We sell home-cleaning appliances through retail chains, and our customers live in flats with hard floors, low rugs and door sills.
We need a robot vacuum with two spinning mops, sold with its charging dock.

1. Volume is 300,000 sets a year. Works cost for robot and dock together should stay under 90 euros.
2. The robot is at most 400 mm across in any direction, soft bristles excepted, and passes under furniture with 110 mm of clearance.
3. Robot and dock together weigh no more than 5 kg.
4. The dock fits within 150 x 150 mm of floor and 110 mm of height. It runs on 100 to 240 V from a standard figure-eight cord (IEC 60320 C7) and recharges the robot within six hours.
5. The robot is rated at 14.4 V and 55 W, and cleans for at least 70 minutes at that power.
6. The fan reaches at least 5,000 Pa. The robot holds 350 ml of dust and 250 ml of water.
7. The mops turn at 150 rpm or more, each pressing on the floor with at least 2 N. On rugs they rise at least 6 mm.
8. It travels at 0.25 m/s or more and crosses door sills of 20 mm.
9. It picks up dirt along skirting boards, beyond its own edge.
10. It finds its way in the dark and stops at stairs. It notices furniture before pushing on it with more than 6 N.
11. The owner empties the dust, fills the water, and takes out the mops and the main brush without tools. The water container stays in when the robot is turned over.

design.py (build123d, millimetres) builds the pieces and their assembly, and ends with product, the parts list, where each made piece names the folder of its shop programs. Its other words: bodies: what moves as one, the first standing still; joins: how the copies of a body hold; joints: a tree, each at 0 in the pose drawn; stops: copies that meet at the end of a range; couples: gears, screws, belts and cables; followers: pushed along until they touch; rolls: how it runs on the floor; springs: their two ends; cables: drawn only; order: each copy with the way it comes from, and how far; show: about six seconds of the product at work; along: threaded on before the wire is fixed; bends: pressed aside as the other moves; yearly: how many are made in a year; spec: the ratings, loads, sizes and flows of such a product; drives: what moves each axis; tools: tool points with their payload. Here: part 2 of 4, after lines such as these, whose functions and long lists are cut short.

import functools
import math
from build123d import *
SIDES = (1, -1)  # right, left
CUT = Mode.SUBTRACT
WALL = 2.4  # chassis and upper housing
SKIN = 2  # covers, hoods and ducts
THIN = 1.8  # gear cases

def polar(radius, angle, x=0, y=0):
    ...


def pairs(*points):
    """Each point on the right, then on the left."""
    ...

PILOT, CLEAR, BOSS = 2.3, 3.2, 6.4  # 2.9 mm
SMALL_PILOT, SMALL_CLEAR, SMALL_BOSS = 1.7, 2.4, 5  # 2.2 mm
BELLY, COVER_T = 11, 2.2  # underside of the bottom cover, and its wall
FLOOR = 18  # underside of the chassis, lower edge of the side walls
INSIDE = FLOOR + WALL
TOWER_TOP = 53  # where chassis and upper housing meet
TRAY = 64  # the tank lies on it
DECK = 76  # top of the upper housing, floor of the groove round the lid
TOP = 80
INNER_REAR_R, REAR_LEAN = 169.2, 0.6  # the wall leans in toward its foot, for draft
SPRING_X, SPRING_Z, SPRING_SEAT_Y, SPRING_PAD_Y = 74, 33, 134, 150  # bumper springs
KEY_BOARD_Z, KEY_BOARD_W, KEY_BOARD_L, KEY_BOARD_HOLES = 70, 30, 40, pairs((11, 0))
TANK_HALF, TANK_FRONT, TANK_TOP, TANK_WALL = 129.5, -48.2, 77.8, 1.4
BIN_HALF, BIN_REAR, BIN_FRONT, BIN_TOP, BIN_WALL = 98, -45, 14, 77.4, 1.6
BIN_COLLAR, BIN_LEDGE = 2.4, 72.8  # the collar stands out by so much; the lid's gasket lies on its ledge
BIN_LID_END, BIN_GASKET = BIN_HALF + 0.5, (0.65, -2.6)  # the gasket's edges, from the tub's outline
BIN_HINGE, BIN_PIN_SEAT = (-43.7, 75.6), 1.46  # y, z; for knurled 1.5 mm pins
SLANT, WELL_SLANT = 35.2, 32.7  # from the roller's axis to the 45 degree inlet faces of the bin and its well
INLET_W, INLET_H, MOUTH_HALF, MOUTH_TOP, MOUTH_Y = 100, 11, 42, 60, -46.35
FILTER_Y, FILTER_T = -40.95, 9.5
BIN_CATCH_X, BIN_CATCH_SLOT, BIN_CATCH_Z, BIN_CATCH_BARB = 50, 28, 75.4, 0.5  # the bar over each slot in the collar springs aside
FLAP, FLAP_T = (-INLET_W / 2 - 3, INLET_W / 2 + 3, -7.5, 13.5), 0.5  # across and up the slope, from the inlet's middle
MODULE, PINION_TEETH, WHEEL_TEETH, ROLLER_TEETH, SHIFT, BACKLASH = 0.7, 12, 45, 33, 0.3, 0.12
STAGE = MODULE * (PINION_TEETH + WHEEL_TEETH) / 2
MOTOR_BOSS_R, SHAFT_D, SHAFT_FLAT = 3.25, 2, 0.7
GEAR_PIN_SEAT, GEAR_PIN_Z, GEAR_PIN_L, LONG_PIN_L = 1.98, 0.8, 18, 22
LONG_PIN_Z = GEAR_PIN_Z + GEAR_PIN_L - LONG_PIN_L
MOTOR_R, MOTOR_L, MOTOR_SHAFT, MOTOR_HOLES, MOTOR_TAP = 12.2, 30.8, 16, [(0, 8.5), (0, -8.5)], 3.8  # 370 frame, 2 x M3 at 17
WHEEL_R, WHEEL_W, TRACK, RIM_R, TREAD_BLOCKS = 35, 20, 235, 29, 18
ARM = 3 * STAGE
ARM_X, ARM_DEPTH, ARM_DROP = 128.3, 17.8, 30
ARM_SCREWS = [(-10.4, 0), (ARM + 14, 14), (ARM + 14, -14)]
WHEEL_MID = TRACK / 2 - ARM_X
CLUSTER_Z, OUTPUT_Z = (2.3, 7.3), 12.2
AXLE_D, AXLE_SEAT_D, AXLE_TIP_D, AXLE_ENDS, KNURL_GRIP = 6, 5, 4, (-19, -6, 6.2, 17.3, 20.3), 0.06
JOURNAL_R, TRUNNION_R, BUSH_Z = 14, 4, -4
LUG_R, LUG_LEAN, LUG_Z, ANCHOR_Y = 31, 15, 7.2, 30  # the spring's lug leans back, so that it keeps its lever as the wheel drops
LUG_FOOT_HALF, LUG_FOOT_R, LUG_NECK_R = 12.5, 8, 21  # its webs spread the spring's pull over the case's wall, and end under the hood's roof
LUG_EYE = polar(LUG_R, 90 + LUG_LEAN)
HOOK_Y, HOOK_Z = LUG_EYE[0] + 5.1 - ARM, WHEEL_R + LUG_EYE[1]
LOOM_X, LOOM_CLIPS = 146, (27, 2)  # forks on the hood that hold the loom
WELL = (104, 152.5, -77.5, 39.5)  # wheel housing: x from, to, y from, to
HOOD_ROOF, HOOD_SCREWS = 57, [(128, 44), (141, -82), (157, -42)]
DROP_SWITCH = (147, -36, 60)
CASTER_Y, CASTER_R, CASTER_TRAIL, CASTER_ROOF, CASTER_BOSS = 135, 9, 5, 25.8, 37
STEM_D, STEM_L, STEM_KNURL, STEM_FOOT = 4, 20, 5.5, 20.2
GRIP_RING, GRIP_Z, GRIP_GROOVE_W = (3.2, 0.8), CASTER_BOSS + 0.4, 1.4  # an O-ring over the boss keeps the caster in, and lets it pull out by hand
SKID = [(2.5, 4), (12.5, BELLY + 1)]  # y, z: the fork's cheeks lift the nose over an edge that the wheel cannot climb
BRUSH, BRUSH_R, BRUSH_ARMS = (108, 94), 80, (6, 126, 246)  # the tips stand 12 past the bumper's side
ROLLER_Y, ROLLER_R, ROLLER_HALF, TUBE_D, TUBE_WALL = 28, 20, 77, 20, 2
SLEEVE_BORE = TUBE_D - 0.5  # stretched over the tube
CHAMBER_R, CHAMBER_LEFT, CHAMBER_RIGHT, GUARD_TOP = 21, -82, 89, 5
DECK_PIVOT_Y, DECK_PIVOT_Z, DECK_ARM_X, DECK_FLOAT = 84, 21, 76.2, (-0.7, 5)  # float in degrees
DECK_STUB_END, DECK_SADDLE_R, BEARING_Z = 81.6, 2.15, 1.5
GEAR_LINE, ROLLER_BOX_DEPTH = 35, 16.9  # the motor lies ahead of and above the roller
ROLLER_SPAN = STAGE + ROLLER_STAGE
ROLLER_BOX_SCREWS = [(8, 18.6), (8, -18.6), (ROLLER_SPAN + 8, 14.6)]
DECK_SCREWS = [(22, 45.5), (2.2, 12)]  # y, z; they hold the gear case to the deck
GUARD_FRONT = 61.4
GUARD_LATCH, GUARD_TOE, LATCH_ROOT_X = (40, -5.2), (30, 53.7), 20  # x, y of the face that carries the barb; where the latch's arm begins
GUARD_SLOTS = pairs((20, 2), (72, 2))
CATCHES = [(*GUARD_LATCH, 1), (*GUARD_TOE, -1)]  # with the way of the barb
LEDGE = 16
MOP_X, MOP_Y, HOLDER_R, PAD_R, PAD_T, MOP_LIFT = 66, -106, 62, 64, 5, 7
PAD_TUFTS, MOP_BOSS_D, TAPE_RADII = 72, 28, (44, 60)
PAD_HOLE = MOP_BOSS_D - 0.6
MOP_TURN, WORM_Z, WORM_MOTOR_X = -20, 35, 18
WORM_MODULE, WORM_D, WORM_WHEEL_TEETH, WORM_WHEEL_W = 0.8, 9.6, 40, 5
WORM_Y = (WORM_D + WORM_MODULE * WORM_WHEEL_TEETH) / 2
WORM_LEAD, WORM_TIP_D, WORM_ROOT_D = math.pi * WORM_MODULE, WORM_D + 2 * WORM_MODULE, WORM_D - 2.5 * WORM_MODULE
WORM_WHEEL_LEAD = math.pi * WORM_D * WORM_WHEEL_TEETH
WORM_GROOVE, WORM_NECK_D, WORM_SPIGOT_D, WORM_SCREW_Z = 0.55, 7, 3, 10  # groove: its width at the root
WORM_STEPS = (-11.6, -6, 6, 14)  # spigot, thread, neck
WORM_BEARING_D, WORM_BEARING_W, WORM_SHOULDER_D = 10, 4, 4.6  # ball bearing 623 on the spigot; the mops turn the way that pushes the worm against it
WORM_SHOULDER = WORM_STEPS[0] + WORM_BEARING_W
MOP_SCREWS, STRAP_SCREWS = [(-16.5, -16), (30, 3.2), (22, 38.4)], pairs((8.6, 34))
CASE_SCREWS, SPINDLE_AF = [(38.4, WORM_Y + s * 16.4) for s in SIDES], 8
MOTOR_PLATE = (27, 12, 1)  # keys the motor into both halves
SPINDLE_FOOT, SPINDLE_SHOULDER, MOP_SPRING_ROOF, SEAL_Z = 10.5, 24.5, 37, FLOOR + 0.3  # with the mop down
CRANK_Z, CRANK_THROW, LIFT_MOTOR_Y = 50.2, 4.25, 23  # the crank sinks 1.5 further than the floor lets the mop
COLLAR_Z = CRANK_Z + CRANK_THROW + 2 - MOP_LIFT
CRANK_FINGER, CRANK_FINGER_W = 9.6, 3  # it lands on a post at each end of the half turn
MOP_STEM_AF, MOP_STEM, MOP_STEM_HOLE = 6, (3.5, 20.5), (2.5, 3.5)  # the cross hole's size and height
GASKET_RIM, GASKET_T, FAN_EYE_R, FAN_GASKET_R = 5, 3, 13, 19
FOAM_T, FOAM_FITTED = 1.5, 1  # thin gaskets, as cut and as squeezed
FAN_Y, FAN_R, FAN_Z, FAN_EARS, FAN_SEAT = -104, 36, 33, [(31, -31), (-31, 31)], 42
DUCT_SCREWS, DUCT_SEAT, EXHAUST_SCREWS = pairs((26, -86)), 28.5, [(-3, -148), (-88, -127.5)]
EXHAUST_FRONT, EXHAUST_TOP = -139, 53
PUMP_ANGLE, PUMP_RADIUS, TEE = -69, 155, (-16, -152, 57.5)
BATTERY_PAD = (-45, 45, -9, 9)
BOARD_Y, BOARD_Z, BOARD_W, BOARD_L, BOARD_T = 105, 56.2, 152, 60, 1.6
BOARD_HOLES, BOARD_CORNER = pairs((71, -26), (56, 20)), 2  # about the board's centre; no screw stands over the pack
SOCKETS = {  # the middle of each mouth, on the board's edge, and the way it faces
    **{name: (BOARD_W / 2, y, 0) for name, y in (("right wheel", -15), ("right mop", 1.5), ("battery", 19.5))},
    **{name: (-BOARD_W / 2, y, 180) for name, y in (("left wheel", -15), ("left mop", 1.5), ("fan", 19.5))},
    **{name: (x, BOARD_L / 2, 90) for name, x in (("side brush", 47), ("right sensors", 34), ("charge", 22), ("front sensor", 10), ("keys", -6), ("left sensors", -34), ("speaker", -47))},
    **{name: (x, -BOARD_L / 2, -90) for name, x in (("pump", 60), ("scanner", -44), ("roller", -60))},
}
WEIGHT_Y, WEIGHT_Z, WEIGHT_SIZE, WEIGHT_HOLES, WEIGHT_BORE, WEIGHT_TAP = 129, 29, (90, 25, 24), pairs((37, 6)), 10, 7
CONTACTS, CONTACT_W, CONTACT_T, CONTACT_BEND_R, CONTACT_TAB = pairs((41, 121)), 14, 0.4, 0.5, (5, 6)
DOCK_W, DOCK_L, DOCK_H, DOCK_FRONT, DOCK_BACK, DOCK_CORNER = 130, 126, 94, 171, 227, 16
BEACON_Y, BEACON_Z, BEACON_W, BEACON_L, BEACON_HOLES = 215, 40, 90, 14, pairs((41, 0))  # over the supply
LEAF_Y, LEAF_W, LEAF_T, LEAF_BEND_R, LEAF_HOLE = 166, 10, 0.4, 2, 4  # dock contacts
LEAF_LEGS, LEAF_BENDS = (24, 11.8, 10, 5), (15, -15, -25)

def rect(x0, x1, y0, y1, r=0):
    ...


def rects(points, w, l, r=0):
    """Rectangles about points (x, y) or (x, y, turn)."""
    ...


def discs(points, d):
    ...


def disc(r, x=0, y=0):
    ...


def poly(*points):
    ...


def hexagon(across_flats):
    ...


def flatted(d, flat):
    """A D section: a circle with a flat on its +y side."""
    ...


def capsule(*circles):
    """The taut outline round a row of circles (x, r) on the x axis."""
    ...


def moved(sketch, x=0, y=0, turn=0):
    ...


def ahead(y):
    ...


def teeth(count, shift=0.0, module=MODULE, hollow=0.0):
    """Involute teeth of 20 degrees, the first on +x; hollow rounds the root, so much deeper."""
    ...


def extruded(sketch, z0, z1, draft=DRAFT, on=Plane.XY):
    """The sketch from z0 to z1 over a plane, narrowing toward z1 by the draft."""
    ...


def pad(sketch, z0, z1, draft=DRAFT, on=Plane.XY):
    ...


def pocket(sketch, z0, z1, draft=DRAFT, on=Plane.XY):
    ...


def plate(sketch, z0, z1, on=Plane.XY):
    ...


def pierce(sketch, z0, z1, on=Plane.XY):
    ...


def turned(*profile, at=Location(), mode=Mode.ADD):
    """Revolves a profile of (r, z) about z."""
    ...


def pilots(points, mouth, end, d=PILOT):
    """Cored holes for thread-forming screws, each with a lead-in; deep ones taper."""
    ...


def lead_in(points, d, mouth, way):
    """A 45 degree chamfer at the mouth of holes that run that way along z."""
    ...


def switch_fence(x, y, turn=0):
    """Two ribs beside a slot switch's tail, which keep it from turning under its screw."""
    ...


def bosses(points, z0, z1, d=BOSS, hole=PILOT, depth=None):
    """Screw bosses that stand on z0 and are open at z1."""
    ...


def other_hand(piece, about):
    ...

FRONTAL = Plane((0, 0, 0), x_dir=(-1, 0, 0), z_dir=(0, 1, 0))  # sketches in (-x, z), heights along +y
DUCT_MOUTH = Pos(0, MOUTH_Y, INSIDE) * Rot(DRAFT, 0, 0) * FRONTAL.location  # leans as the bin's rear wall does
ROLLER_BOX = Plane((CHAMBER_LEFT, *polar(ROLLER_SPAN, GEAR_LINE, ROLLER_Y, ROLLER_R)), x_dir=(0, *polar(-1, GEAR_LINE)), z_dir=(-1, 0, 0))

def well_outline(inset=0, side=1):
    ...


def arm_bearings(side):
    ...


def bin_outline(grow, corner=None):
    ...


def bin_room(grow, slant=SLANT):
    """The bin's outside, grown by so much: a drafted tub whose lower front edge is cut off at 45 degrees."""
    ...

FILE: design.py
def make_fill_plug():
    # A bead holds it in, a flat takes a fingernail, and a vent too fine to drip lets air follow the water
    with BuildPart() as p:
        plate(flatted(21.6, 8.6) - disc(0.6), 0, 1.3)
        turned((5.4, 0), (7.3, 0), (7.3, -TANK_WALL), (7.7, -TANK_WALL - 0.5), (6.5, -4.5), (5.4, -4.5))
    return p.part


def inlet(reach):
    """The dirt's way through a 45 degree wall so far from the roller's axis, cut along the pull."""
    return rects([(0, ROLLER_Y - reach / math.sqrt(2))], INLET_W, INLET_H / math.sqrt(2), 1.5)


def make_bin():
    low, (hinge_y, hinge_z) = INSIDE + BIN_WALL, BIN_HINGE
    front = FILTER_Y + FILTER_T + 0.05
    with BuildPart() as p:
        add(bin_room(0))
        pad(bin_outline(BIN_COLLAR, 2.2), BIN_TOP, BIN_LEDGE - BIN_WALL)
        add(bin_room(-BIN_WALL), mode=CUT)
        pocket(bin_outline(BIN_COLLAR - BIN_WALL, 0.6), BIN_TOP, BIN_LEDGE)
        pierce(inlet(SLANT + BIN_WALL / 2), INSIDE, TOWER_TOP)
        pierce(bin_window(), BIN_REAR - 1, BIN_REAR + 3, FRONTAL)
        pierce(bin_catch_slots(), BIN_FRONT, BIN_FRONT + BIN_COLLAR + 1, FRONTAL)
        # lead-in past the duct's gasket, rails of the filter, holes of the hinge pins
        pierce(poly((BIN_REAR, INSIDE), (BIN_REAR + 1.9, INSIDE), (BIN_REAR, INSIDE + 1.9)), -BIN_HALF, BIN_HALF, Plane.YZ)
        for side in SIDES:
            rail = rect(side * (MOUTH_HALF + 0.1), side * (MOUTH_HALF + 1.9), BIN_REAR + 1.3, front + 1.8) + rect(side * (MOUTH_HALF - 4), side * (MOUTH_HALF + 1), front, front + 1.8)
            pad(rail, low, 50, 0.55)
        pierce(disc(BIN_PIN_SEAT / 2, hinge_y, hinge_z), -BIN_HALF - 5, BIN_HALF + 5, Plane.YZ)
    return p.part


def bin_window():
    return rect(-MOUTH_HALF + 5, MOUTH_HALF - 5, INSIDE + 5, MOUTH_TOP - 5, 2)


def bin_catch_slots():
    return rects(pairs((BIN_CATCH_X, BIN_CATCH_Z - 0.9)), BIN_CATCH_SLOT, 1.8)


def make_inlet_flap():
    # Stuck down along its upper edge; the air lifts it, and it falls back over the inlet when the fan stops
    return flat_piece(rect(*FLAP, 1), FLAP_T)


def make_bin_lid():
    # Its rim and round back lie on the gasket, and two ramped noses snap under the collar's bars to keep it squeezed
    hinge_y, hinge_z = BIN_HINGE
    bar, rim = BIN_FRONT + BIN_COLLAR - BIN_WALL, BIN_LEDGE + FOAM_FITTED
    nose = poly((bar - 1, rim), (bar - 0.2, rim), (bar + BIN_CATCH_BARB, rim + 0.7), (bar + BIN_CATCH_BARB, BIN_CATCH_Z - 0.55), (bar - 0.25, BIN_CATCH_Z + 0.2), (bar - 1, BIN_CATCH_Z + 0.2))
    grips = pairs((34, -8))
    with BuildPart() as p:
        pad(bin_outline(BIN_LID_END - BIN_HALF, 0.6) & ahead(hinge_y), hinge_z, BIN_TOP)
        pad((bin_outline(BIN_LID_END - BIN_HALF, 0.6) - bin_outline(-1.1, 0.5)) & ahead(hinge_y), hinge_z, BIN_LEDGE + FOAM_FITTED)
        plate(disc(BIN_TOP - hinge_z, hinge_y, hinge_z), 0.1 - BIN_LID_END, BIN_LID_END - 0.1, Plane.YZ)
        pad(rects(grips, 17.2, 25.2, 5.6), hinge_z, BIN_TOP - 8.6, 2)
        pocket(rects(grips, 14, 22, 4), BIN_TOP, BIN_TOP - 7, 2)
        for side in SIDES:
            plate(nose, side * (BIN_CATCH_X - 4), side * (BIN_CATCH_X + 4), Plane.YZ)
            pierce(disc(0.85, hinge_y, hinge_z), side * (BIN_HALF - 6), side * (BIN_HALF + 1), Plane.YZ)
    return p.part


def make_bin_gasket():
    return flat_piece(bin_outline(BIN_GASKET[0], 1) - bin_outline(BIN_GASKET[1], 1), FOAM_T)


def bellows_ring(grow):
    return rect(-INLET_W / 2 - grow, INLET_W / 2 + grow, -INLET_H / 2 - grow, INLET_H / 2 + grow, 2 + grow)


def make_bellows():
    # A grommet in the well's wall, with one thin lip on the bin's inlet and one that follows the floating deck
    deck, neck = CHAMBER_R + SKIN - 0.55, WELL_SLANT - WALL + 0.2
    with BuildPart() as p:
        pad(bellows_ring(3.8), deck, neck - 1, 6)
        plate(bellows_ring(3.2), neck - 1, neck)
        plate(bellows_ring(2.25), neck, WELL_SLANT)
        pad(bellows_ring(2.6), WELL_SLANT, SLANT + 0.6, 26)
        pocket(bellows_ring(3), deck, neck - 1, 6)
        pierce(bellows_ring(1.1), neck - 1, WELL_SLANT)
        pocket(bellows_ring(1.1), WELL_SLANT, SLANT + 0.6, 15)
    return p.part


def duct_throat(inset):
    return rect(inset - MOUTH_HALF - 0.5, MOUTH_HALF + 0.5 - inset, inset - 66, -30, 5 - inset)


def duct_channel(inset):
    return rect(inset - 22, 22 - inset, FAN_Y, -58) + disc(22 - inset, 0, FAN_Y)


def duct_ears():
    return rects(DUCT_SCREWS, 10, 7.4, 1)


def duct_hollow():
    foot = INSIDE + FOAM_FITTED
    return extruded(duct_throat(SKIN), foot, MOUTH_TOP - SKIN) + extruded(duct_channel(SKIN), foot, FAN_Z - FOAM_FITTED - SKIN)


def make_suction_duct():
    # From the filter down under the fan; it stands on a gasket, and the chassis closes it below
    foot, roof = INSIDE + FOAM_FITTED, FAN_Z - FOAM_FITTED
    with BuildPart() as p:
        pad(duct_throat(0), foot, MOUTH_TOP)
        pad(duct_channel(0), foot, roof)
        plate(duct_ears(), DUCT_SEAT, DUCT_SEAT + SKIN)
        add(duct_hollow(), mode=CUT)
        pierce(rect(-50, 50, 0, 50), 0, 30, Plane(DUCT_MOUTH))
        pierce(disc(FAN_EYE_R, 0, FAN_Y) + discs(DUCT_SCREWS, CLEAR), INSIDE, FAN_Z)
    return p.part


def make_duct_gasket():
    outside, inside = duct_throat(-0.5) + duct_channel(-0.5), duct_throat(SKIN + 0.5) + duct_channel(SKIN + 0.5)
    return flat_piece(outside - inside - ahead(MOUTH_Y - 0.1), FOAM_T)


def exhaust_outline(inset=0):
    return poly((-7 - inset, EXHAUST_FRONT - inset), (-40 - 0.1 * inset, EXHAUST_FRONT - inset), (-84 + 0.6 * inset, -129 - 1.16 * inset),
                (-108 + 1.5 * inset, -155 - 1.3 * inset), (-7 - inset, -200))


def exhaust_skin():
    return extruded(exhaust_outline(), INSIDE, EXHAUST_TOP)[0] & extruded(moved(disc(INNER_REAR_R + 0.1), turn=90), INSIDE, EXHAUST_TOP, 0.55)[0]


def exhaust_ears():
    (x0, y0), (x1, y1) = EXHAUST_SCREWS
    return rects([(x0 - 1, y0), (x1 + 1, y1 - 1, -43)], 10, 7.4, 1)


def make_exhaust_duct():
    # From the fan's mouth to the holes in the rear wall
    with BuildPart() as p:
        add(exhaust_skin())
        plate(exhaust_ears(), DUCT_SEAT, DUCT_SEAT + SKIN)
        pocket(exhaust_outline(SKIN), INSIDE, EXHAUST_TOP - SKIN)
        pocket(rect(-FAN_R - 0.6, -9.4, EXHAUST_FRONT - 4, EXHAUST_FRONT + 1), INSIDE, FAN_Z + 17.2)
        pierce(discs(EXHAUST_SCREWS, CLEAR), INSIDE, FAN_Z)
        pierce(disc(1.55, TEE[0], TEE[1]), EXHAUST_TOP - SKIN, EXHAUST_TOP)
    return p.part


def flat_piece(outline, thickness):
    with BuildPart() as p:
        plate(outline, 0, thickness)
    return p.part


def make_exhaust_foam():
    return flat_piece(rect(-41, 41, 0, EXHAUST_TOP - SKIN - INSIDE, 1), 5)


def make_filter_gasket():
    height, rim = MOUTH_TOP - INSIDE, GASKET_RIM
    return flat_piece(rect(-MOUTH_HALF, MOUTH_HALF, 0, height, 1) - rect(rim - MOUTH_HALF, MOUTH_HALF - rim, rim, height - rim, 2), GASKET_T)


def make_fan_gasket():
    return flat_piece(disc(FAN_GASKET_R) - disc(FAN_EYE_R), FOAM_T)


def make_battery_pad():
    # Takes up the pack's play under the pocket's roof
    return flat_piece(rect(*BATTERY_PAD, 1), FOAM_T)


def make_counterweight():
    # Keeps the nose down with a full tank and the mops raised
    length, width, height = WEIGHT_SIZE
    with BuildPart() as p:
        plate(rect(-length / 2, length / 2, -width / 2, width / 2), 0, height)
        pierce(disc(WEIGHT_BORE / 2, 0, CASTER_Y - WEIGHT_Y), 0, height)  # round the caster's stem
        pierce(discs(WEIGHT_HOLES, 3), 0, WEIGHT_TAP)  # M3
        pierce(discs(WEIGHT_HOLES, 2.5), 0, WEIGHT_TAP + 1.5)
    return p.part


# ---------------------------------------------------------------- gears

def make_pinion():
    with BuildPart() as p:
        plate(teeth(PINION_TEETH, SHIFT), 0, 5)
        pierce(flatted(SHAFT_D - 0.03, SHAFT_FLAT), 0, 5)
        pocket(disc(SHAFT_D / 2 + 0.4), 0, 0.35, 45)
    return p.part


def make_cluster_gear():
    with BuildPart() as p:
        plate(teeth(WHEEL_TEETH, -SHIFT), 0, 4)
        pocket(disc(12.6) - disc(3), 0, 1.8, 3)
        plate(teeth(PINION_TEETH, SHIFT), 4, 9.6)
        pierce(disc(1.06), 0, 9.6)  # runs on a 2 mm pin
        lead_in([(0, 0)], 2.12, 0, 1)
        lead_in([(0, 0)], 2.12, 9.6, -1)
    return p.part


def make_output_gear():
    foot = AXLE_ENDS[2] - OUTPUT_Z
    with BuildPart() as p:
        plate(teeth(WHEEL_TEETH, -SHIFT), 0, 5)
        pocket(disc(12.6) - disc(5.4), 0, 1.4, 3)
        pocket(disc(12.6) - disc(5.4), 5, 3.6, 3)
        plate(disc(5.2), 5, 5.1)
        pad(disc(3.55), 0, foot, 0.55)  # this sleeve and the wheel's hub keep the axle in its bush
        pierce(disc((AXLE_SEAT_D - KNURL_GRIP) / 2), foot, 5.1)
        pocket(disc(AXLE_SEAT_D / 2 + 0.07), foot, -0.8, 0.55)
    return p.part


def make_roller_gear():
    """In the gear case's frame: teeth, a stub for the bearing, and the hexagon that drives the roller."""
    with BuildPart() as p:
        plate(teeth(ROLLER_TEETH, -SHIFT), 7, 12)
        pocket(disc(8.6) - disc(4.4), 12, 9.2, 3)
        plate(disc(5.2), 6.5, 7)
        plate(disc(4.02), 0, 6.5)
        pad(hexagon(6.5), 0, -8.5)
        pocket(disc(2.1), 12, -6.5, 1)
    return p.part


# ---------------------------------------------------------------- drive wheels

def arm_outline(grow):
    return capsule((0, MOTOR_R + 1 + grow), (STAGE, 17.2 + grow), (ARM, 17.2 + grow))


def make_right_arm_case():
    # The swing arm is the gearbox; the sleeve round the motor is its inner journal
    with BuildPart() as p:
        pad(arm_outline(THIN + 0.1), ARM_DEPTH, 0)
        webs = poly((-LUG_FOOT_HALF, LUG_FOOT_R), (LUG_FOOT_HALF, LUG_FOOT_R), (4, LUG_NECK_R), (-4, LUG_NECK_R))
        plate(moved(rect(-4, 4, MOTOR_R, LUG_R + 3.5, 1) + webs - disc(1.5, 0, LUG_R), turn=LUG_LEAN), LUG_Z - 1.45, LUG_Z + 1.45)  # lug for the spring
        pocket(arm_outline(0.1), ARM_DEPTH, THIN)
        pad(discs(ARM_SCREWS[1:], SMALL_BOSS), ARM_DEPTH, 0)
        pad(rect(-MOTOR_R - 1.6, ARM_SCREWS[0][0] + 2.6, -2.6, 2.6), THIN, ARM_DEPTH)
        pilots(ARM_SCREWS, ARM_DEPTH, 6, SMALL_PILOT)
        pad(disc(14.8), 0, -21.8)
        pad(disc(JOURNAL_R), -21.8, -25.3, 0.55)
        pocket(disc(MOTOR_R + 0.4), -25.3, 0, 0.55)
        pierce(disc(MOTOR_BOSS_R) + discs(MOTOR_HOLES, CLEAR), 0, THIN)
        # thrust bosses and pin holes of the two cluster gears, seat of the axle's bush
        plate(disc(2.7, STAGE), THIN, CLUSTER_Z[0] - 0.2)
        pad(disc(2.8, 2 * STAGE), THIN, CLUSTER_Z[1] - 0.2)
        pad(disc(2.7, STAGE), 0, LONG_PIN_Z - 1.2)
        for k, foot in enumerate((LONG_PIN_Z, GEAR_PIN_Z)):
            pierce(disc(GEAR_PIN_SEAT / 2, (k + 1) * STAGE), foot, ARM_DEPTH)
            pocket(disc(GEAR_PIN_SEAT / 2 + 0.02, (k + 1) * STAGE), CLUSTER_Z[k] - 0.2, CLUSTER_Z[k] - 2.2, 0.55)
            lead_in([((k + 1) * STAGE, 0)], GEAR_PIN_SEAT + 0.1, CLUSTER_Z[k] - 0.2, -1)
        pad(disc(6.5, ARM), THIN, 6.8)
        pad(disc(6.5, ARM), 0, -5.7)
        pierce(disc(3.8, ARM), -6, BUSH_Z)
        pierce(disc(4.475, ARM), BUSH_Z, -1.2)  # sintered bush 6 x 9
        pocket(disc(4.56, ARM), 6.8, -1.2, 0.6)
    return p.part


def make_left_arm_case():
    return other_hand(make_right_arm_case(), Plane.XZ)


def make_right_arm_cover():
    # Carries the outer trunnion and the vane of the drop switch
    top = ARM_DEPTH + THIN
    with BuildPart() as p:
        plate(arm_outline(THIN + 0.1) + discs(ARM_SCREWS[1:], SMALL_BOSS + 0.6) + rect(-7.5, -2, 0, 32, 1), ARM_DEPTH, top)
        plate((arm_outline(-0.05) - arm_outline(-0.8)) & rect(-5, 9, -30, 30), ARM_DEPTH - 0.8, ARM_DEPTH)
        plate(disc(6), top, 21.9)
        plate(disc(TRUNNION_R), 21.9, 25)
        pad(disc(4), ARM_DEPTH, 7.4)  # keeps the pinion on its shaft
        pocket(disc(2.5), 7.4, 23.2)
        pad(disc(2.7, STAGE), ARM_DEPTH, CLUSTER_Z[0] + 9.8)
        plate(disc(2.7, 2 * STAGE), CLUSTER_Z[1] + 9.8, ARM_DEPTH)
        plate(disc(5.5, ARM), top, AXLE_ENDS[4] + 1.4)
        pierce(discs([(STAGE, 0), (2 * STAGE, 0)], 2.05), 0, GEAR_PIN_Z + GEAR_PIN_L + 0.1)
        for k, z in enumerate(CLUSTER_Z):
            lead_in([((k + 1) * STAGE, 0)], 2.05, z + 9.8, 1)
        pierce(disc(3.475, ARM), 0, AXLE_ENDS[4] + 0.2)  # sintered bush 4 x 7
        pierce(discs(ARM_SCREWS, SMALL_CLEAR), 0, 25)
    return p.part


def make_left_arm_cover():
    return other_hand(make_right_arm_cover(), Plane.XZ)


def make_axle():
    # Knurled for the wheel, a journal, knurled for the gear, and a second journal
    start, _, gear, shoulder, end = AXLE_ENDS
    r, seat, tip = AXLE_D / 2, AXLE_SEAT_D / 2, AXLE_TIP_D / 2
    with BuildPart() as p:
        turned((0, start), (r - 0.5, start), (r, start + 0.5), (r, gear - 0.2), (r - 0.2, gear), (seat, gear), (seat, shoulder - 0.2), (seat - 0.2, shoulder),
               (tip, shoulder), (tip, end - 0.3), (tip - 0.3, end), (0, end))
    return p.part


def make_wheel_hub():
    half, start, end = WHEEL_W / 2 - 1, AXLE_ENDS[0] - WHEEL_MID, AXLE_ENDS[1] - WHEEL_MID
    with BuildPart() as p:
        turned((0, start), (5.3, start), (5.5, -1), (RIM_R - 2.1, -1), (RIM_R - 1.9, -half), (RIM_R - 0.15, -half), (RIM_R, 0), (RIM_R - 0.15, half),
               (RIM_R - 1.9, half), (RIM_R - 2.1, 1), (5.5, 1), (5.4, end), (0, end))
        pad(rects([(*polar(16.2, 60 * k), 60 * k) for k in range(6)], 22.4, 1.5), -1, -7)
        pierce(disc((AXLE_D - KNURL_GRIP) / 2), start, end)
        pocket(disc(AXLE_D / 2 + 0.15), start, -3.2, 1)
        pocket(disc(AXLE_D / 2 + 0.2), end, 3.2, 5)
    return p.part


def make_tyre():
    """Two staggered rows of hollow blocks, moulded over the hub."""
    half, step = WHEEL_W / 2, 360 / TREAD_BLOCKS
    with BuildPart() as p:
        turned((RIM_R - 1, -half), (RIM_R + 2, -half), (RIM_R + 2.15, 0), (RIM_R + 2, half), (RIM_R - 1, half), (RIM_R - 1, half - 1),
               (RIM_R - 0.15, half - 1), (RIM_R, 0), (RIM_R - 0.15, 1 - half), (RIM_R - 1, 1 - half))
        for side in SIDES:
            angles = [90 + step * (k + (side < 0) / 2) for k in range(TREAD_BLOCKS)]
            pad(rects([(*polar(WHEEL_R - 2, a), a) for a in angles], 6, 7) & disc(WHEEL_R), 0, side * half)
            pocket(rects([(*polar(WHEEL_R - 2.4, a), a) for a in angles], 1.8, 3.6), side * half, side * (half - 4))
    return p.part


def make_right_wheel_hood():
    # Closes the well, holds the arm's journals down and anchors its spring
    x0, lug_x = WELL[0], ARM_X + LUG_Z
    lean = math.radians(ARM_DROP - LUG_LEAN)
    reach = (HOOD_ROOF - WHEEL_R) * math.tan(lean) + 4 / math.cos(lean)
    def hump(inset):
        barrel = extruded(disc(WHEEL_R + 3 - inset, 0, WHEEL_R), x0 - 1, 140, 0, Plane.YZ)[0]
        return barrel & extruded(rect(x0 + inset, 131.3 - inset, -45, 45), WHEEL_R, TOP)[0] & extruded(ahead(-100), HOOD_ROOF - SKIN - inset, TOP, 0)[0]
    with BuildPart() as p:
        pad(well_outline(), WHEEL_R, HOOD_ROOF)
        add(hump(0))
        plate(rects([(*HOOD_SCREWS[0], 90), (*HOOD_SCREWS[1], 90), (*HOOD_SCREWS[2], 0)], 11, 7, 1.5), WHEEL_R, WHEEL_R + SKIN)
        pocket(well_outline(SKIN), WHEEL_R, HOOD_ROOF - SKIN)
        add(hump(SKIN), mode=CUT)
        arm_bearings(1)
        # upper stop of the arm; slots for its lug, whose end is the lower stop, and for its vane
        plate(rect(143, 149, -12, -10), WHEEL_R + 17.3 + THIN, HOOD_ROOF - SKIN)
        pierce(rect(lug_x - 1.8, lug_x + 1.8, LUG_EYE[0] - ARM - 5.2, reach - ARM) + rect(145.4, 148.6, -ARM - 8.6, -45), HOOD_ROOF - SKIN, HOOD_ROOF)
        pad(rect(lug_x - 4, lug_x + 4, ANCHOR_Y - 0.1, ANCHOR_Y + 2.3) + rects([(lug_x + 3.2 * s, ANCHOR_Y + 5) for s in SIDES], 1.6, 8), HOOD_ROOF, HOOK_Z + 3.5)
        pierce(rect(lug_x - 0.7, lug_x + 0.7, ANCHOR_Y - 1, ANCHOR_Y + 2.8), HOOK_Z - 0.5, TOP)
        # forks that hold the loom, closed by the upper housing, and a fence that keeps it off the vane
        pad(rects([(LOOM_X + s * 2.8, y) for y in LOOM_CLIPS for s in SIDES], 1.8, 6), HOOD_ROOF, DECK - WALL - 0.3)
        pad(rect(149.8, 151.4, -64, -54), HOOD_ROOF, 68.5)
        plate(moved(rect(-4.5, 4.5, -3.4, 3), *DROP_SWITCH[:2]), HOOD_ROOF, DROP_SWITCH[2])
        plate(switch_fence(*DROP_SWITCH[:2], 180), DROP_SWITCH[2], DROP_SWITCH[2] + 1.5)
        pilots([DROP_SWITCH[:2]], DROP_SWITCH[2], HOOD_ROOF - SKIN, SMALL_PILOT)
        pierce(discs(HOOD_SCREWS, CLEAR), WHEEL_R, WHEEL_R + SKIN)
    return p.part


def make_left_wheel_hood():
    return other_hand(make_right_wheel_hood(), Plane.YZ)


def coil(outer, wire, length):
    with BuildPart() as p:
        plate(disc(outer / 2) - disc(outer / 2 - wire), 0, length)
    return p.part

# Coil springs: outside diameter, wire, fitted length, free length, active coils
ARM_SPRING = (7, 0.8, ANCHOR_Y - HOOK_Y, 50, 48)  # close wound, its hooks reach 6 further; 11 N at the tyre, 9.5 N at 20 mm of drop; more would lift the mops
MOP_SPRING = (11, 0.65, MOP_SPRING_ROOF - SPINDLE_SHOULDER - MOP_LIFT, 20, 3.5)
BUMPER_SPRING = (7, 0.5, SPRING_PAD_Y - SPRING_SEAT_Y, 20, 8)
LATCH_SPRING = (5, 0.4, TANK_TOP - TRAY - 2 * TANK_WALL - SKIN, 13, 6)


def make_arm_spring():
    return coil(*ARM_SPRING[:3])


def make_mop_spring():
    return coil(*MOP_SPRING[:3])


def make_bumper_spring():
    return coil(*BUMPER_SPRING[:3])


def make_latch_spring():
    return coil(*LATCH_SPRING[:3])


# ---------------------------------------------------------------- caster

def make_caster_fork():
    top, heel = CASTER_ROOF - 0.1, -CASTER_TRAIL - 4
    cheek = poly((heel - 0.3, 22), (heel, 7), (heel + 3, SKID[0][1]), *SKID, (15, BELLY + 2), (15, 22))
    with BuildPart() as p:
        turned((0, 19), (3.9, 19), (4, 22), (14.4, 22), (14.6, BELLY + 1), (16, BELLY + 1), (16.6, BELLY + 2), (16.4, 24), (4, 24), (4, top), (0, top))
        for side in SIDES:
            add(extruded(cheek, side * 7, side * 10, 0, Plane.YZ)[0] & extruded(rects([(side * 8.5, 0)], 2.6, 40), 22, 0)[0] & extruded(disc(15.8), 0, 22, 0)[0])
        pierce(disc(1.475, -CASTER_TRAIL, CASTER_R), -11, 11, Plane.YZ)
        pilots([(0, 0)], top, STEM_FOOT, STEM_D - 0.06)  # the stem is pressed to its floor
    return p.part


def make_caster_wheel():
    with BuildPart() as p:
        with BuildSketch(Plane.XZ):
            with BuildLine():
                ThreePointArc((7, -7), (CASTER_R, 0), (7, 7))
                Polyline((7, 7), (5.4, 7), (5.6, 1), (3.4, 1), (3.3, 7), (1.6, 7), (1.6, -7), (3.3, -7), (3.4, -1), (5.6, -1), (5.4, -7), (7, -7))
            make_face()
        revolve(axis=Axis.Z)
    return p.part


def stem_profile():
    r = STEM_D / 2
    return [(0, 0), (r - 0.3, 0), (r, 0.5), (r, STEM_L - 0.5), (r - 0.3, STEM_L), (0, STEM_L)]


def make_caster_stem():
    with BuildPart() as p:
        turned(*stem_profile())
        pierce(disc(STEM_D) - disc(GRIP_RING[0] / 2), GRIP_Z - STEM_FOOT - GRIP_GROOVE_W / 2, GRIP_Z - STEM_FOOT + GRIP_GROOVE_W / 2)
    return p.part


# ---------------------------------------------------------------- brushes

def roller_box_outline(grow):
    return capsule((0, MOTOR_R + grow), (STAGE, 17.1 + grow), (ROLLER_SPAN, 12.8 + grow))


def chamber(grow):
    """The roller's chamber in (y, z): round in front, with a flat at 45 degrees toward the bin. Outside it is widest at the ledges, inside at the foot."""
    r, corner = CHAMBER_R + grow, (CHAMBER_R + grow) * math.tan(math.radians(22.5))
    foot, waist = GUARD_TOP - ROLLER_R, LEDGE - ROLLER_R
    if grow:
        skirt = [(-r - 0.2, waist), (-r - 0.05, foot), (r - 0.05, foot), (r + 0.1, waist)]
    else:
        skirt = [(-r - 0.3, foot), (r + 0.2, foot)]
    return moved((disc(r) & rect(0, r, 0, r)) + poly((0, r), (-corner, r), (-r, corner), *skirt, (r, 0), (0, 0)), ROLLER_Y, ROLLER_R)


def deck_skin():
    end = CHAMBER_RIGHT + 2.4
    side = poly((-end + 0.2, GUARD_TOP), (-end, LEDGE), (-end + 0.5, 50), (-CHAMBER_LEFT, 50), (-CHAMBER_LEFT, GUARD_TOP))
    return extruded(chamber(SKIN), -100, 100, 0, Plane.YZ)[0] & extruded(side, -20, 80, 0, FRONTAL)[0]


def make_brush_deck():
    # The roller's chamber on two trailing arms; the gear case closes its left end
    (top_y, top_z), (rear_y, rear_z) = DECK_SCREWS
    with BuildPart() as p:
        add(deck_skin())
        pad(rect(CHAMBER_LEFT - 1, CHAMBER_LEFT + 7, top_y - 2.6, top_y + 2.6), ROLLER_R + CHAMBER_R, top_z + 2.6)
        pad(rect(CHAMBER_LEFT - 1, CHAMBER_LEFT + 7, rear_y - 2.6, rear_y + 3.5), LEDGE, rear_z - 2.6)
        pierce(rect(-100, CHAMBER_LEFT, -20, 80), 0, TOP)
        pierce(discs(DECK_SCREWS, SMALL_PILOT), CHAMBER_LEFT, CHAMBER_LEFT + 5.5, Plane.YZ)
        add(extruded(chamber(0), -100, 100, 0, Plane.YZ)[0] & extruded(rect(-110, CHAMBER_RIGHT, -20, 80), GUARD_TOP, TOP)[0], mode=CUT)
        pierce(inlet(CHAMBER_R + SKIN / 2), ROLLER_R, TOWER_TOP)
        pierce(poly((ROLLER_Y - 7.4, 0), (ROLLER_Y + 7.4, 0), (ROLLER_Y + 7.1, ROLLER_R + 7), (ROLLER_Y - 7.1, ROLLER_R + 7)), CHAMBER_RIGHT - 2, 100, Plane.YZ)
        # ledges for the guard's catches, and the peg that ends the float
        for x, y, way in CATCHES:
            plate(rects(pairs((x, y + way * (5.6 if way > 0 else 1.9))), 20, 10.8 if way > 0 else 3.4), LEDGE - SKIN, LEDGE)
        pad(rects([(0, ROLLER_Y - 2)], 4, 4, 1), ROLLER_R + CHAMBER_R + 1, TRAY - SKIN - 5.1)
        # arms and their stubs
        arm = poly((ROLLER_Y + CHAMBER_R + 0.6, 16), (68, 16), (DECK_PIVOT_Y, DECK_PIVOT_Z - 3.5), (DECK_PIVOT_Y, DECK_PIVOT_Z + 3.5), (ROLLER_Y + CHAMBER_R + 0.6, 24.5)) + disc(3.5, DECK_PIVOT_Y, DECK_PIVOT_Z)
        for side in SIDES:
            x = side * DECK_ARM_X
            sides = [extruded(rect(x - 1.4, x + 1.4, 0, 100), DECK_PIVOT_Z, z)[0] for z in (10, 30)]
            add([extruded(arm, x - 2, x + 2, 0, Plane.YZ)[0] & s for s in sides])
            plate(disc(2, DECK_PIVOT_Y, DECK_PIVOT_Z), x, side * DECK_STUB_END, Plane.YZ)
    return p.part


def make_roller_gear_case():
    # Its back wall is the chamber's end
    end = Plane(ROLLER_BOX.location.inverse() * Plane.YZ.location)
    with BuildPart() as p:
        plate(chamber(SKIN) + discs(DECK_SCREWS, 6.4), CHAMBER_LEFT - SKIN, CHAMBER_LEFT, end)
        plate(moved((disc(CHAMBER_R - 0.1) - disc(CHAMBER_R - 1.2)) & poly((0, 0), polar(40, 20), polar(40, 100)), ROLLER_Y, ROLLER_R), CHAMBER_LEFT, CHAMBER_LEFT + 1.5, end)
        pad(roller_box_outline(THIN + 0.3), 0, ROLLER_BOX_DEPTH)
        pad(discs(ROLLER_BOX_SCREWS, SMALL_BOSS + 0.4), 0, ROLLER_BOX_DEPTH)
        pocket(roller_box_outline(0.1), ROLLER_BOX_DEPTH, SKIN)
        pad(disc(9.9, ROLLER_SPAN) + disc(2.8, STAGE), SKIN, 6.5)
        pierce(disc(8.04, ROLLER_SPAN), BEARING_Z, 4.3)  # ball bearing 688, 8 x 16 x 5
        pocket(disc(8.18, ROLLER_SPAN), 6.5, 4.3, 3)
        pocket(disc(6.8, ROLLER_SPAN), BEARING_Z, 0, 3)
        pierce(disc(GEAR_PIN_SEAT / 2, STAGE), GEAR_PIN_Z, 7)
        lead_in([(STAGE, 0)], GEAR_PIN_SEAT, 6.5, -1)
        pad(disc(4.8), SKIN, 11.1)  # with the cover, keeps the pinion on its shaft
        pocket(disc(MOTOR_BOSS_R + 0.11), 11.1, SKIN)
        pierce(disc(MOTOR_BOSS_R) + discs(MOTOR_HOLES, CLEAR), 0, SKIN)
        pilots(ROLLER_BOX_SCREWS, ROLLER_BOX_DEPTH, 5, SMALL_PILOT)
        pierce(discs(DECK_SCREWS, SMALL_CLEAR), CHAMBER_LEFT - SKIN, CHAMBER_LEFT, end)
    return p.part


def make_roller_gear_cover():
    with BuildPart() as p:
        plate(roller_box_outline(THIN + 0.1) + discs(ROLLER_BOX_SCREWS, SMALL_BOSS + 0.6), ROLLER_BOX_DEPTH, ROLLER_BOX_DEPTH + THIN)
        plate((roller_box_outline(-0.05) - roller_box_outline(-1.05)) - rect(2, ROLLER_SPAN + 2, -30, 30), ROLLER_BOX_DEPTH - 0.8, ROLLER_BOX_DEPTH)
        plate(disc(2.5, STAGE), ROLLER_BOX_DEPTH - 0.3, GEAR_PIN_Z + GEAR_PIN_L + 1)
        pierce(disc(1.025, STAGE), 0, GEAR_PIN_Z + GEAR_PIN_L + 0.1)
        lead_in([(STAGE, 0)], 2.05, ROLLER_BOX_DEPTH - 0.3, 1)
        pierce(discs(ROLLER_BOX_SCREWS, SMALL_CLEAR), 0, 20)
    return p.part


def make_roller_tube():
    with BuildPart() as p:
        plate(disc(TUBE_D / 2) - disc(TUBE_D / 2 - TUBE_WALL), -ROLLER_HALF, ROLLER_HALF)
    return p.part


def make_roller_sleeve():
    """Six chevron blades that lead the dirt to the middle."""
    with BuildPart() as p:
        plate(disc(TUBE_D / 2 + 1.8), -ROLLER_HALF, ROLLER_HALF)
        blade = moved(rect(TUBE_D / 2 + 1, ROLLER_R - 0.03, -0.9, 0.9), turn=-14).face()
        half = Solid.extrude_linear_with_rotation(blade, (0, 0, 0), (0, 0, ROLLER_HALF - 0.5), 28)
        with PolarLocations(0, 6):
            add(half.fuse(half.mirror(Plane.XY)))
        pierce(disc(SLEEVE_BORE / 2), -ROLLER_HALF, ROLLER_HALF)
    return p.part


def roller_end():
    """A hair shield with a plug for the tube; z runs out from the tube's end."""
    plug = TUBE_D / 2 - TUBE_WALL - 0.05
    turned((0, 0), (plug - 1.7, 0), (plug - 1.6, -7), (plug - 0.4, -7), (plug, -6.2), (plug, -4), (plug, 0), (13, 0), (13, 2), (0, 2))


def make_roller_drive_end():
    with BuildPart() as p:
        roller_end()
        pad(disc(5.3), 0, -4.5)
        plate(disc(5.3), 2, 4.5)
        pocket(hexagon(6.7), 4.5, -4.5, 0.55)
    return p.part


def make_roller_idle_end():
    with BuildPart() as p:
        roller_end()
        plate(disc(4), 2, 3)
        pad(disc(2.95), 3, 11, 0.55)
        pocket(disc(1.3), 0, 8)
    return p.part


def make_roller_cap():
    # The idle end's bearing; it drops into the slot of the deck's end wall
    with BuildPart() as p:
        plate(rect(-7, 7, -7, 7, 1), CHAMBER_RIGHT - ROLLER_HALF, 15)
        pad(disc(5.2), CHAMBER_RIGHT - ROLLER_HALF, 3.2)
        pocket(disc(3.1), 3.2, 13, 0.55)
    return p.part


GUARD_UNDERSIDE, CATCH_W = [(-14, 7), (2, GUARD_TOP - SKIN), (52.6, GUARD_TOP - SKIN), (GUARD_FRONT, BELLY + 0.4)], 8


def guard_rib(section, x0, x1):
    """A section in (y, z) between two drafted ends."""
    return extruded(section, -100, 100, 0, Plane.YZ)[0] & extruded(rect(x0, x1, -100, 100), 0, TOP)[0]


def make_roller_guard():
    with BuildPart() as p:
        plate(poly(*GUARD_UNDERSIDE, (GUARD_FRONT, BELLY + 3.2), (51.7, GUARD_TOP), (2.3, GUARD_TOP), (-14, 9)), -101, 101, Plane.YZ)
        pierce(rect(-ROLLER_HALF - 3, ROLLER_HALF + 3, ROLLER_Y - 16, ROLLER_Y + 15, 3) + rects(GUARD_SLOTS, 11, 3, 1), 0, 12)
        # pegs place the guard; a post and a fence hold the roller's cap
        pad(rects([(CHAMBER_RIGHT + 1.4, ROLLER_Y)], 2, 10), GUARD_TOP, ROLLER_R - 7.1)
        pad(rects([(CHAMBER_RIGHT + 4.2, ROLLER_Y)], 2, 12) + rects([(x, ROLLER_Y + v) for x in (CHAMBER_LEFT + 1.2, CHAMBER_RIGHT - 1.2) for v in (-18.5, 15)], 1.6, 3), GUARD_TOP, 9)
        pad(rects([(CHAMBER_RIGHT + 4.2, ROLLER_Y)], 1.9, 11.9), 9, ROLLER_R)
        for side in SIDES:
            # in front, a stiff toe over a window hooks onto the deck's ledge, and the guard swings about it
            x, y = GUARD_TOE
            toe = poly((y + 1.9, 7.6), (y - 0.8, 6.6), (y - 0.8, LEDGE + 0.9), (y + 0.4, LEDGE + 3), (y + 1.2, LEDGE + 3))
            window = poly((y + 0.2, 0), (y - 2.4, 0), (y - 2.2, LEDGE + 2), (y, LEDGE - 0.2))
            add(guard_rib(toe, side * (x - CATCH_W / 2), side * (x + CATCH_W / 2)))
            add(guard_rib(window, side * (x - CATCH_W / 2 - 0.5), side * (x + CATCH_W / 2 + 0.5)), mode=CUT)
            # behind, a latch on a long arm in a finger pocket; 5 N press it back off its ledge
            x, y = GUARD_LATCH
            pierce(rect(side * LATCH_ROOT_X, side * (x + 8), y - 4, y + 2, 1) + rect(side * (x - 8), side * (x + 8), y - 4, y + 7, 1), 0, 12)
            arm = poly((y - 1.9, 5.6), (y, 5.2), (y - 0.08, 12), (y - 1.8, 12))
            post = poly((y - 1.8, 12), (y - 0.08, 12), (y - 0.13, LEDGE + 0.05), (y + 0.8, LEDGE + 0.05), (y + 0.8, LEDGE + 0.9), (y - 0.6, LEDGE + 3), (y - 1.6, LEDGE + 3))
            add(guard_rib(arm, side * (LATCH_ROOT_X - 6), side * (x + CATCH_W / 2)))
            add(guard_rib(post, side * (x - CATCH_W / 2), side * (x + CATCH_W / 2)))
    return p.part


def make_guard_lip():
    return flat_piece(rect(-ROLLER_HALF, ROLLER_HALF, 0, 5, 0.5), 2)


def tuft_outline():
    return poly((28, -1.2), (38, -1.2), (BRUSH_R, -4.5), (BRUSH_R, 4.5), (38, 1.2), (28, 1.2))


def make_brush_tuft():
    with BuildPart() as p:
        plate(tuft_outline(), 0, 6)
        add(extruded(poly((28, 3.4), (44, 0.9), (BRUSH_R, 0.1), (BRUSH_R, 0.9), (44, 2.3), (28, 5)), -6, 6, 0, Plane.XZ), mode=Mode.INTERSECT)
    return p.part


def make_side_brush():
    with BuildPart() as p:
        turned((0, 4), (8.5, 4), (10, 5.5), (10, 10), (0, 10))
        arm = poly((8, 6), (35, 1.1), (35, 5), (8, 9.4))
        add([extruded(arm, -2.2, 2.2, 0, Plane.XZ.rotated((0, 0, a)))[0] for a in BRUSH_ARMS])
        pierce(hexagon(6.1), 7.2, 10)
        pierce(disc(2.4), 4, 5.8)
        pierce(disc(SMALL_CLEAR / 2), 4, 10)
        pocket(disc(8) - disc(5.4), 10, 7, 3)
        add([make_brush_tuft().moved(Rot(0, 0, a)) for a in BRUSH_ARMS], mode=CUT)
    return p.part


# ---------------------------------------------------------------- mops

ALONG_WORM = Plane((0, WORM_Y, WORM_Z), x_dir=(0, 1, 0), z_dir=(1, 0, 0))
WORM_WHEEL_R = WORM_MODULE * (WORM_WHEEL_TEETH / 2 + 1)


WHEEL_ROOM, WORM_ROOM = 4.2, 6.3  # each way from the split


def mop_rooms(way):
    """Room for wheel, worm, screw heads, motor plate, motor and the worm's bearing."""
    rim, slot, face = WORM_Z, MOTOR_PLATE[0] / 2 + 0.15, WORM_MOTOR_X
    return [
        *extruded(disc(WORM_WHEEL_R + 0.8), rim, rim + way * WHEEL_ROOM),
        *extruded(rect(WORM_STEPS[1] - 0.2, face - 2, WORM_Y - WORM_ROOM, WORM_Y + WORM_ROOM) + rect(face - 3.9, face - 0.5, WORM_Y - 11.6, WORM_Y + 11.6), rim, rim + way * WORM_ROOM),
        *extruded(rect(face - MOTOR_PLATE[2] - 0.12, face + 0.1, WORM_Y - slot, WORM_Y + slot), rim, rim + way * (MOTOR_PLATE[1] / 2 + 0.05), 0.55),
        extruded(disc(MOTOR_R + 0.1), face - 1, face + 26, 0, ALONG_WORM)[0] & extruded(rect(face - 0.25, 60, 0, 50), rim, rim + way * 20)[0],
        extruded(disc(4.1), WORM_STEPS[0] - 1, WORM_STEPS[1], 0, ALONG_WORM)[0] & extruded(rect(WORM_STEPS[0] - 0.7, 0, 0, 50), rim, rim + way * 20)[0],
        extruded(disc(WORM_BEARING_D / 2 + 0.01), WORM_STEPS[0] - 1, WORM_STEPS[1], 0, ALONG_WORM)[0]
        & extruded(rect(WORM_STEPS[0] - 0.06, WORM_SHOULDER + 0.06, 0, 50), rim, rim + way * 20, 0.55)[0],
    ]


def mop_half(way):
    """One half of the split gear case, from the worm's axis down (-1) or up (1)."""
    rim, slot = WORM_Z, MOTOR_PLATE[0] / 2 + 0.1
    half = extruded(ahead(-100), rim, rim + way * 30, 0)[0]
    pad(disc(WORM_WHEEL_R + 0.8 + THIN), rim, rim + way * (WHEEL_ROOM + THIN))
    add(extruded(disc(WORM_BEARING_D / 2 + SKIN), WORM_STEPS[0] - 3, WORM_STEPS[1], 0, ALONG_WORM)[0] & extruded(rect(WORM_STEPS[0] - 2.5, 0, 0, 50), rim, rim + way * 20)[0])
    pad(rect(WORM_STEPS[1] - 2, WORM_MOTOR_X - 1, WORM_Y - 8.2, WORM_Y + 8.2, 1), rim, rim + way * (WORM_ROOM + THIN))
    pad(rect(WORM_MOTOR_X - 5.8, WORM_MOTOR_X + 2, WORM_Y - slot - THIN, WORM_Y + slot + THIN, 1), rim, rim + way * (WORM_ROOM + THIN))
    cradle = extruded(disc(MOTOR_R + THIN + 0.1), WORM_MOTOR_X - 3, WORM_MOTOR_X + 25, 0, ALONG_WORM)[0]
    add(cradle & extruded(rect(WORM_MOTOR_X - THIN - 0.2, WORM_MOTOR_X + 24, 0, 50), rim, rim + way * 20)[0] & half)
    plate(discs(MOP_SCREWS, 7.6) + poly((-19, -13.2), (-13.8, -18.6), (-10, -14), (-14, -10)) + rect(26.2, 33.8, 3.2, 8) + rect(18.2, 25.8, 33.5, 38.4), rim, rim + way * SKIN)
    pad(rects(CASE_SCREWS, SMALL_BOSS, 6.6, 1.5), rim, rim + way * (SKIN if way > 0 else 6))
    add(mop_rooms(way), mode=CUT)
    pierce(discs(MOP_SCREWS, CLEAR), rim - SKIN, rim + SKIN)


def make_right_mop_case():
    with BuildPart() as p:
        mop_half(-1)
        pad(disc(11.65), WORM_Z - 5, SEAL_Z)
        pocket(disc(8.7), WORM_Z - WHEEL_ROOM, 22.5, 0.55)
        pierce(disc(6.7), FLOOR, 23)
        pilots(CASE_SCREWS, WORM_Z, WORM_Z - 6, SMALL_PILOT)
        pierce(disc(9.48), FLOOR, SEAL_Z + 3)  # lip seal 13 x 19 x 3
    return p.part


def make_left_mop_case():
    return other_hand(make_right_mop_case(), Plane.XZ)


def lift_shelf():
    return rect(-11.6, 11.6, WORM_Y + 7, LIFT_MOTOR_Y + 25, 1)


def make_right_mop_cover():
    roof = WORM_Z + WORM_ROOM + THIN
    with BuildPart() as p:
        mop_half(1)
        pad(disc(8), WORM_Z + 5, 43)
        pocket(disc(6.14), WORM_Z + WHEEL_ROOM, 43, 0.55)
        pierce(discs(CASE_SCREWS, SMALL_CLEAR), WORM_Z, WORM_Z + SKIN)
        # shelf, cheeks and saddles for the lift motor; the saddles catch the corners of its gearbox and encoder
        plate(lift_shelf(), roof - THIN, roof)
        pad(rects([(0, LIFT_MOTOR_Y + 3)], 12, 1.6), roof, CRANK_Z - 5)
        pad(rects([(0, LIFT_MOTOR_Y + 9.9)], 16, 1.7) + rects([(0, LIFT_MOTOR_Y + 23.1)], 12, 1.7), roof, CRANK_Z - 2.5)
        pierce(disc(6.05, 0, CRANK_Z) & ahead(CRANK_Z - 5), LIFT_MOTOR_Y + 8, LIFT_MOTOR_Y + 25, FRONTAL)
        pad(rects(pairs((6.95, LIFT_MOTOR_Y + 3), (6.95, 41)), 1.8, 4), roof, CRANK_Z)
        pad(rects(pairs((CRANK_FINGER - 1.1, LIFT_MOTOR_Y - 2.3)), 2.6, 3.8), roof - THIN + 0.1, CRANK_Z - CRANK_FINGER_W / 2)  # the crank's two stops
        bosses(STRAP_SCREWS, roof, CRANK_Z + 5, SMALL_BOSS - 0.2, SMALL_PILOT, 6.8)
    return p.part


def make_left_mop_cover():
    return other_hand(make_right_mop_cover(), Plane.XZ)


def make_worm():
    """Single start, right hand; z runs from the wheel's centre toward the motor."""
    end, start, stop, neck = WORM_STEPS
    root, tip, bore = WORM_ROOT_D / 2, WORM_TIP_D / 2, SHAFT_D / 2
    flare = (tip + 0.2 - root) * math.tan(math.radians(20))
    first = -4 * WORM_LEAD
    gap = poly((root, first - WORM_GROOVE / 2), (tip + 0.2, first - WORM_GROOVE / 2 - flare), (tip + 0.2, first + WORM_GROOVE / 2 + flare), (root, first + WORM_GROOVE / 2))
    turn = Solid.sweep(Plane.XZ * gap.face(), Wire([Edge.make_helix(WORM_LEAD, WORM_LEAD, root, center=(0, 0, first))]), is_frenet=True)
    with BuildPart() as p:
        turned((0, end), (WORM_SPIGOT_D / 2 - 0.3, end), (WORM_SPIGOT_D / 2, end + 0.3), (WORM_SPIGOT_D / 2, WORM_SHOULDER), (WORM_SHOULDER_D / 2, WORM_SHOULDER),
               (WORM_SHOULDER_D / 2, start), (tip, start), (tip, stop), (WORM_NECK_D / 2, stop), (WORM_NECK_D / 2, neck), (bore, neck), (bore, 1.5), (0, 0.9), at=Rot(0, 0, 100))
        for k in range(1, 7):
            add(turn.moved(Pos(0, 0, k * WORM_LEAD)), mode=CUT)
        pierce(disc(1, 0, WORM_SCREW_Z), 0, WORM_NECK_D, FRONTAL)  # M2, over the shaft's flat
    return p.part


def make_worm_wheel():
    """Its teeth are helical, right hand, at the worm's lead angle; the mesh is packed with PTFE grease."""
    low, high = WORM_Z - WORM_WHEEL_W / 2, WORM_Z + WORM_WHEEL_W / 2
    twist = 360 * WORM_WHEEL_W / WORM_WHEEL_LEAD
    section = Pos(0, 0, low) * moved(teeth(WORM_WHEEL_TEETH, 0, WORM_MODULE, 0.3), turn=90 - twist / 2).face()
    with BuildPart() as p:
        add(Solid.extrude_linear_with_rotation(section, (0, 0, low), (0, 0, WORM_WHEEL_W), twist))
        pocket(disc(12.8) - disc(8.6), low, WORM_Z - 1, 3)
        pocket(disc(12.8) - disc(8.6), high, WORM_Z + 1, 3)
        pad(disc(8.58), WORM_Z - 1, 22.7, 0.55)
        plate(disc(8.5), WORM_Z + 1, WORM_Z + 4.1)
        plate(disc(6), WORM_Z + 4.1, 42)
        pocket(disc(6.8), 22.7, MOP_SPRING_ROOF, 0.55)
        pocket(hexagon(SPINDLE_AF + 0.05), MOP_SPRING_ROOF, 42, 0.55)
    return p.part


def make_mop_spindle():
    with BuildPart() as p:
        pad(disc(6.5), SPINDLE_SHOULDER, SPINDLE_FOOT, 0.55)
        pad(hexagon(SPINDLE_AF), SPINDLE_SHOULDER, COLLAR_Z, 0.51)
        pocket(hexagon(MOP_STEM_AF + 0.3), SPINDLE_FOOT, MOP_STEM[1], 0.55)
        pierce(disc(3.04), MOP_STEM[1], MOP_STEM[1] + 2)  # magnet 6 x 2
        pocket(disc(2), MOP_STEM[1] + 2, COLLAR_Z - 10, 0.6)
        pilots([(0, 0)], COLLAR_Z, COLLAR_Z - 10)
    return p.part


def make_lift_collar():
    with BuildPart() as p:
        turned((CLEAR / 2, 0), (15.5, 0), (15.5, 1.5), (15, SKIN), (CLEAR / 2, SKIN))
        plate(disc(6) - hexagon(SPINDLE_AF - 0.3), -2.5, 0)
    return p.part


def make_lift_crank():
    """On the gearmotor's flat; its pin carries the collar, and its finger stalls the motor at each end, which homes the lift."""
    with BuildPart() as p:
        plate(disc(3.2) + disc(2.4, 0, CRANK_THROW) + rect(-2.4, 2.4, 0, CRANK_THROW), 1, 6)
        plate(rect(0, CRANK_FINGER, -CRANK_FINGER_W / 2, CRANK_FINGER_W / 2), 1, 4)
        pad(disc(2, 0, CRANK_THROW), 6, 12, 0.55)
        pierce(flatted(2.95, 1), 1, 6)
    return p.part


def make_motor_strap():
    x = STRAP_SCREWS[0][0]
    return flat_piece(rect(-x - 3.5, x + 3.5, -4, 4, 1.5) - discs(pairs((x, 0)), SMALL_CLEAR), 1)


def make_motor_plate():
    length, width, thickness = MOTOR_PLATE
    return flat_piece(rect(-width / 2, width / 2, -length / 2, length / 2, 0.5) - disc(MOTOR_BOSS_R) - discs(MOTOR_HOLES, CLEAR), thickness)


def make_mop_holder():
    low, top, boss = PAD_T + 0.5, PAD_T + 3.2, MOP_BOSS_D / 2
    with BuildPart() as p:
        turned((0, 1.5), (boss - 0.6, 1.5), (boss, 2.1), (boss, low), (HOLDER_R, low), (HOLDER_R, top - 0.6), (HOLDER_R - 1, top + 0.3), (HOLDER_R - 2, top + 0.3), (HOLDER_R - 2.5, top),
               (43, top), (41, top - 0.8), (34, top - 0.8), (32, top), (boss - 2, top), (boss - 2.1, MOP_STEM[0]), (5.9, MOP_STEM[0]), (5.8, 10.4), (0, 10.4))
        add(make_mop_stem().moved(Pos(0, 0, MOP_STEM[0])), mode=CUT)
        # the trough under the nozzle drains through these slots to the pad
        pierce(rects([(*polar(37.5, 45 * k), 45 * k) for k in range(8)], 4, 18, 1.9), low, top)
    return p.part


def make_mop_stem():
    # The holder is moulded round it and through its cross hole
    with BuildPart() as p:
        plate(hexagon(MOP_STEM_AF), 0, MOP_STEM[1] - MOP_STEM[0])
        pierce(disc(MOP_STEM_HOLE[0] / 2, 0, MOP_STEM_HOLE[1]), -MOP_STEM_AF, MOP_STEM_AF, FRONTAL)
    return p.part


def make_hook_tape():
    return flat_piece(disc(TAPE_RADII[1]) - disc(TAPE_RADII[0]), 0.5)


def make_mop_pad():
    tufts = discs([polar(PAD_R - 1.7, 360 * k / PAD_TUFTS) for k in range(PAD_TUFTS)], 4.4)
    return flat_piece(disc(PAD_R - 1) + tufts - disc(PAD_HOLE / 2), PAD_T)


# ---------------------------------------------------------------- boards, contacts and dock

def board(width, length, holes, hole):
    return flat_piece(rect(-width / 2, width / 2, -length / 2, length / 2, BOARD_CORNER) - discs(holes, hole), BOARD_T)


def make_main_board():
    with BuildPart() as p:
        add(board(BOARD_W, BOARD_L, BOARD_HOLES, CLEAR))
        pierce(disc(1.5, SOCKETS["battery"][0] - 4.9, SOCKETS["battery"][1]), 0, BOARD_T)  # for the peg of the pack's Micro-Fit socket
    return p.part


def make_key_board():
    return board(KEY_BOARD_W, KEY_BOARD_L, KEY_BOARD_HOLES, SMALL_CLEAR)


def make_beacon_board():
    return board(BEACON_W, BEACON_L, BEACON_HOLES, SMALL_CLEAR)


def strip_section(legs, bends, radius, thickness):
    """A bent strip from the side: its underside starts at the origin along +x, and a positive bend folds up."""
    at = Pos(0, 0)
    with BuildSketch() as s:
        for leg, bend in zip(legs, (*bends, 0)):
            add(at * rect(0, leg, 0, thickness))
            at *= Pos(leg, 0)
            if bend:
                centre = radius + thickness if bend > 0 else -radius
                start = -90 if bend > 0 else 90
                fan = poly((0, 0), *[polar(3 * (radius + thickness), start + bend * k / 2) for k in range(3)])
                add(at * moved((disc(radius + thickness) - disc(radius)) & fan, 0, centre))
                at *= Pos(0, centre) * Rot(0, 0, bend) * Pos(0, -centre)
    return s.sketch


def make_charge_plate(folded=True):
    """A square with a tab at each end, which is folded over inside the bottom cover."""
    (tab_w, tab_l), half = CONTACT_TAB, CONTACT_W / 2
    rise = COVER_T - 2 * CONTACT_BEND_R
    legs = (1, rise, tab_l - rise - math.pi / 2 * (CONTACT_BEND_R + CONTACT_T / 2)) if folded else (1, tab_l)
    with BuildPart() as p:
        plate(rect(-half, half, -half, half, 1), 0, CONTACT_T)
        for turn in (0, 180):
            plate(moved(strip_section(legs, [90] * (len(legs) - 1), CONTACT_BEND_R, CONTACT_T), half - 1), -tab_w / 2, tab_w / 2, Plane.XZ.rotated((0, 0, turn)))
    return p.part


def make_dock_contact():
    """A leaf whose crown presses on the robot's plate."""
    with BuildPart() as p:
        plate(strip_section(LEAF_LEGS, LEAF_BENDS, LEAF_BEND_R, LEAF_T), -LEAF_W / 2, LEAF_W / 2, Plane.XZ)
        pierce(disc(SMALL_CLEAR / 2, LEAF_HOLE), 0, LEAF_T)
    return p.part


def dock_outline(inset=0):
    return rect(inset - DOCK_W / 2, DOCK_W / 2 - inset, DOCK_FRONT + inset, DOCK_BACK - inset, DOCK_CORNER - inset)
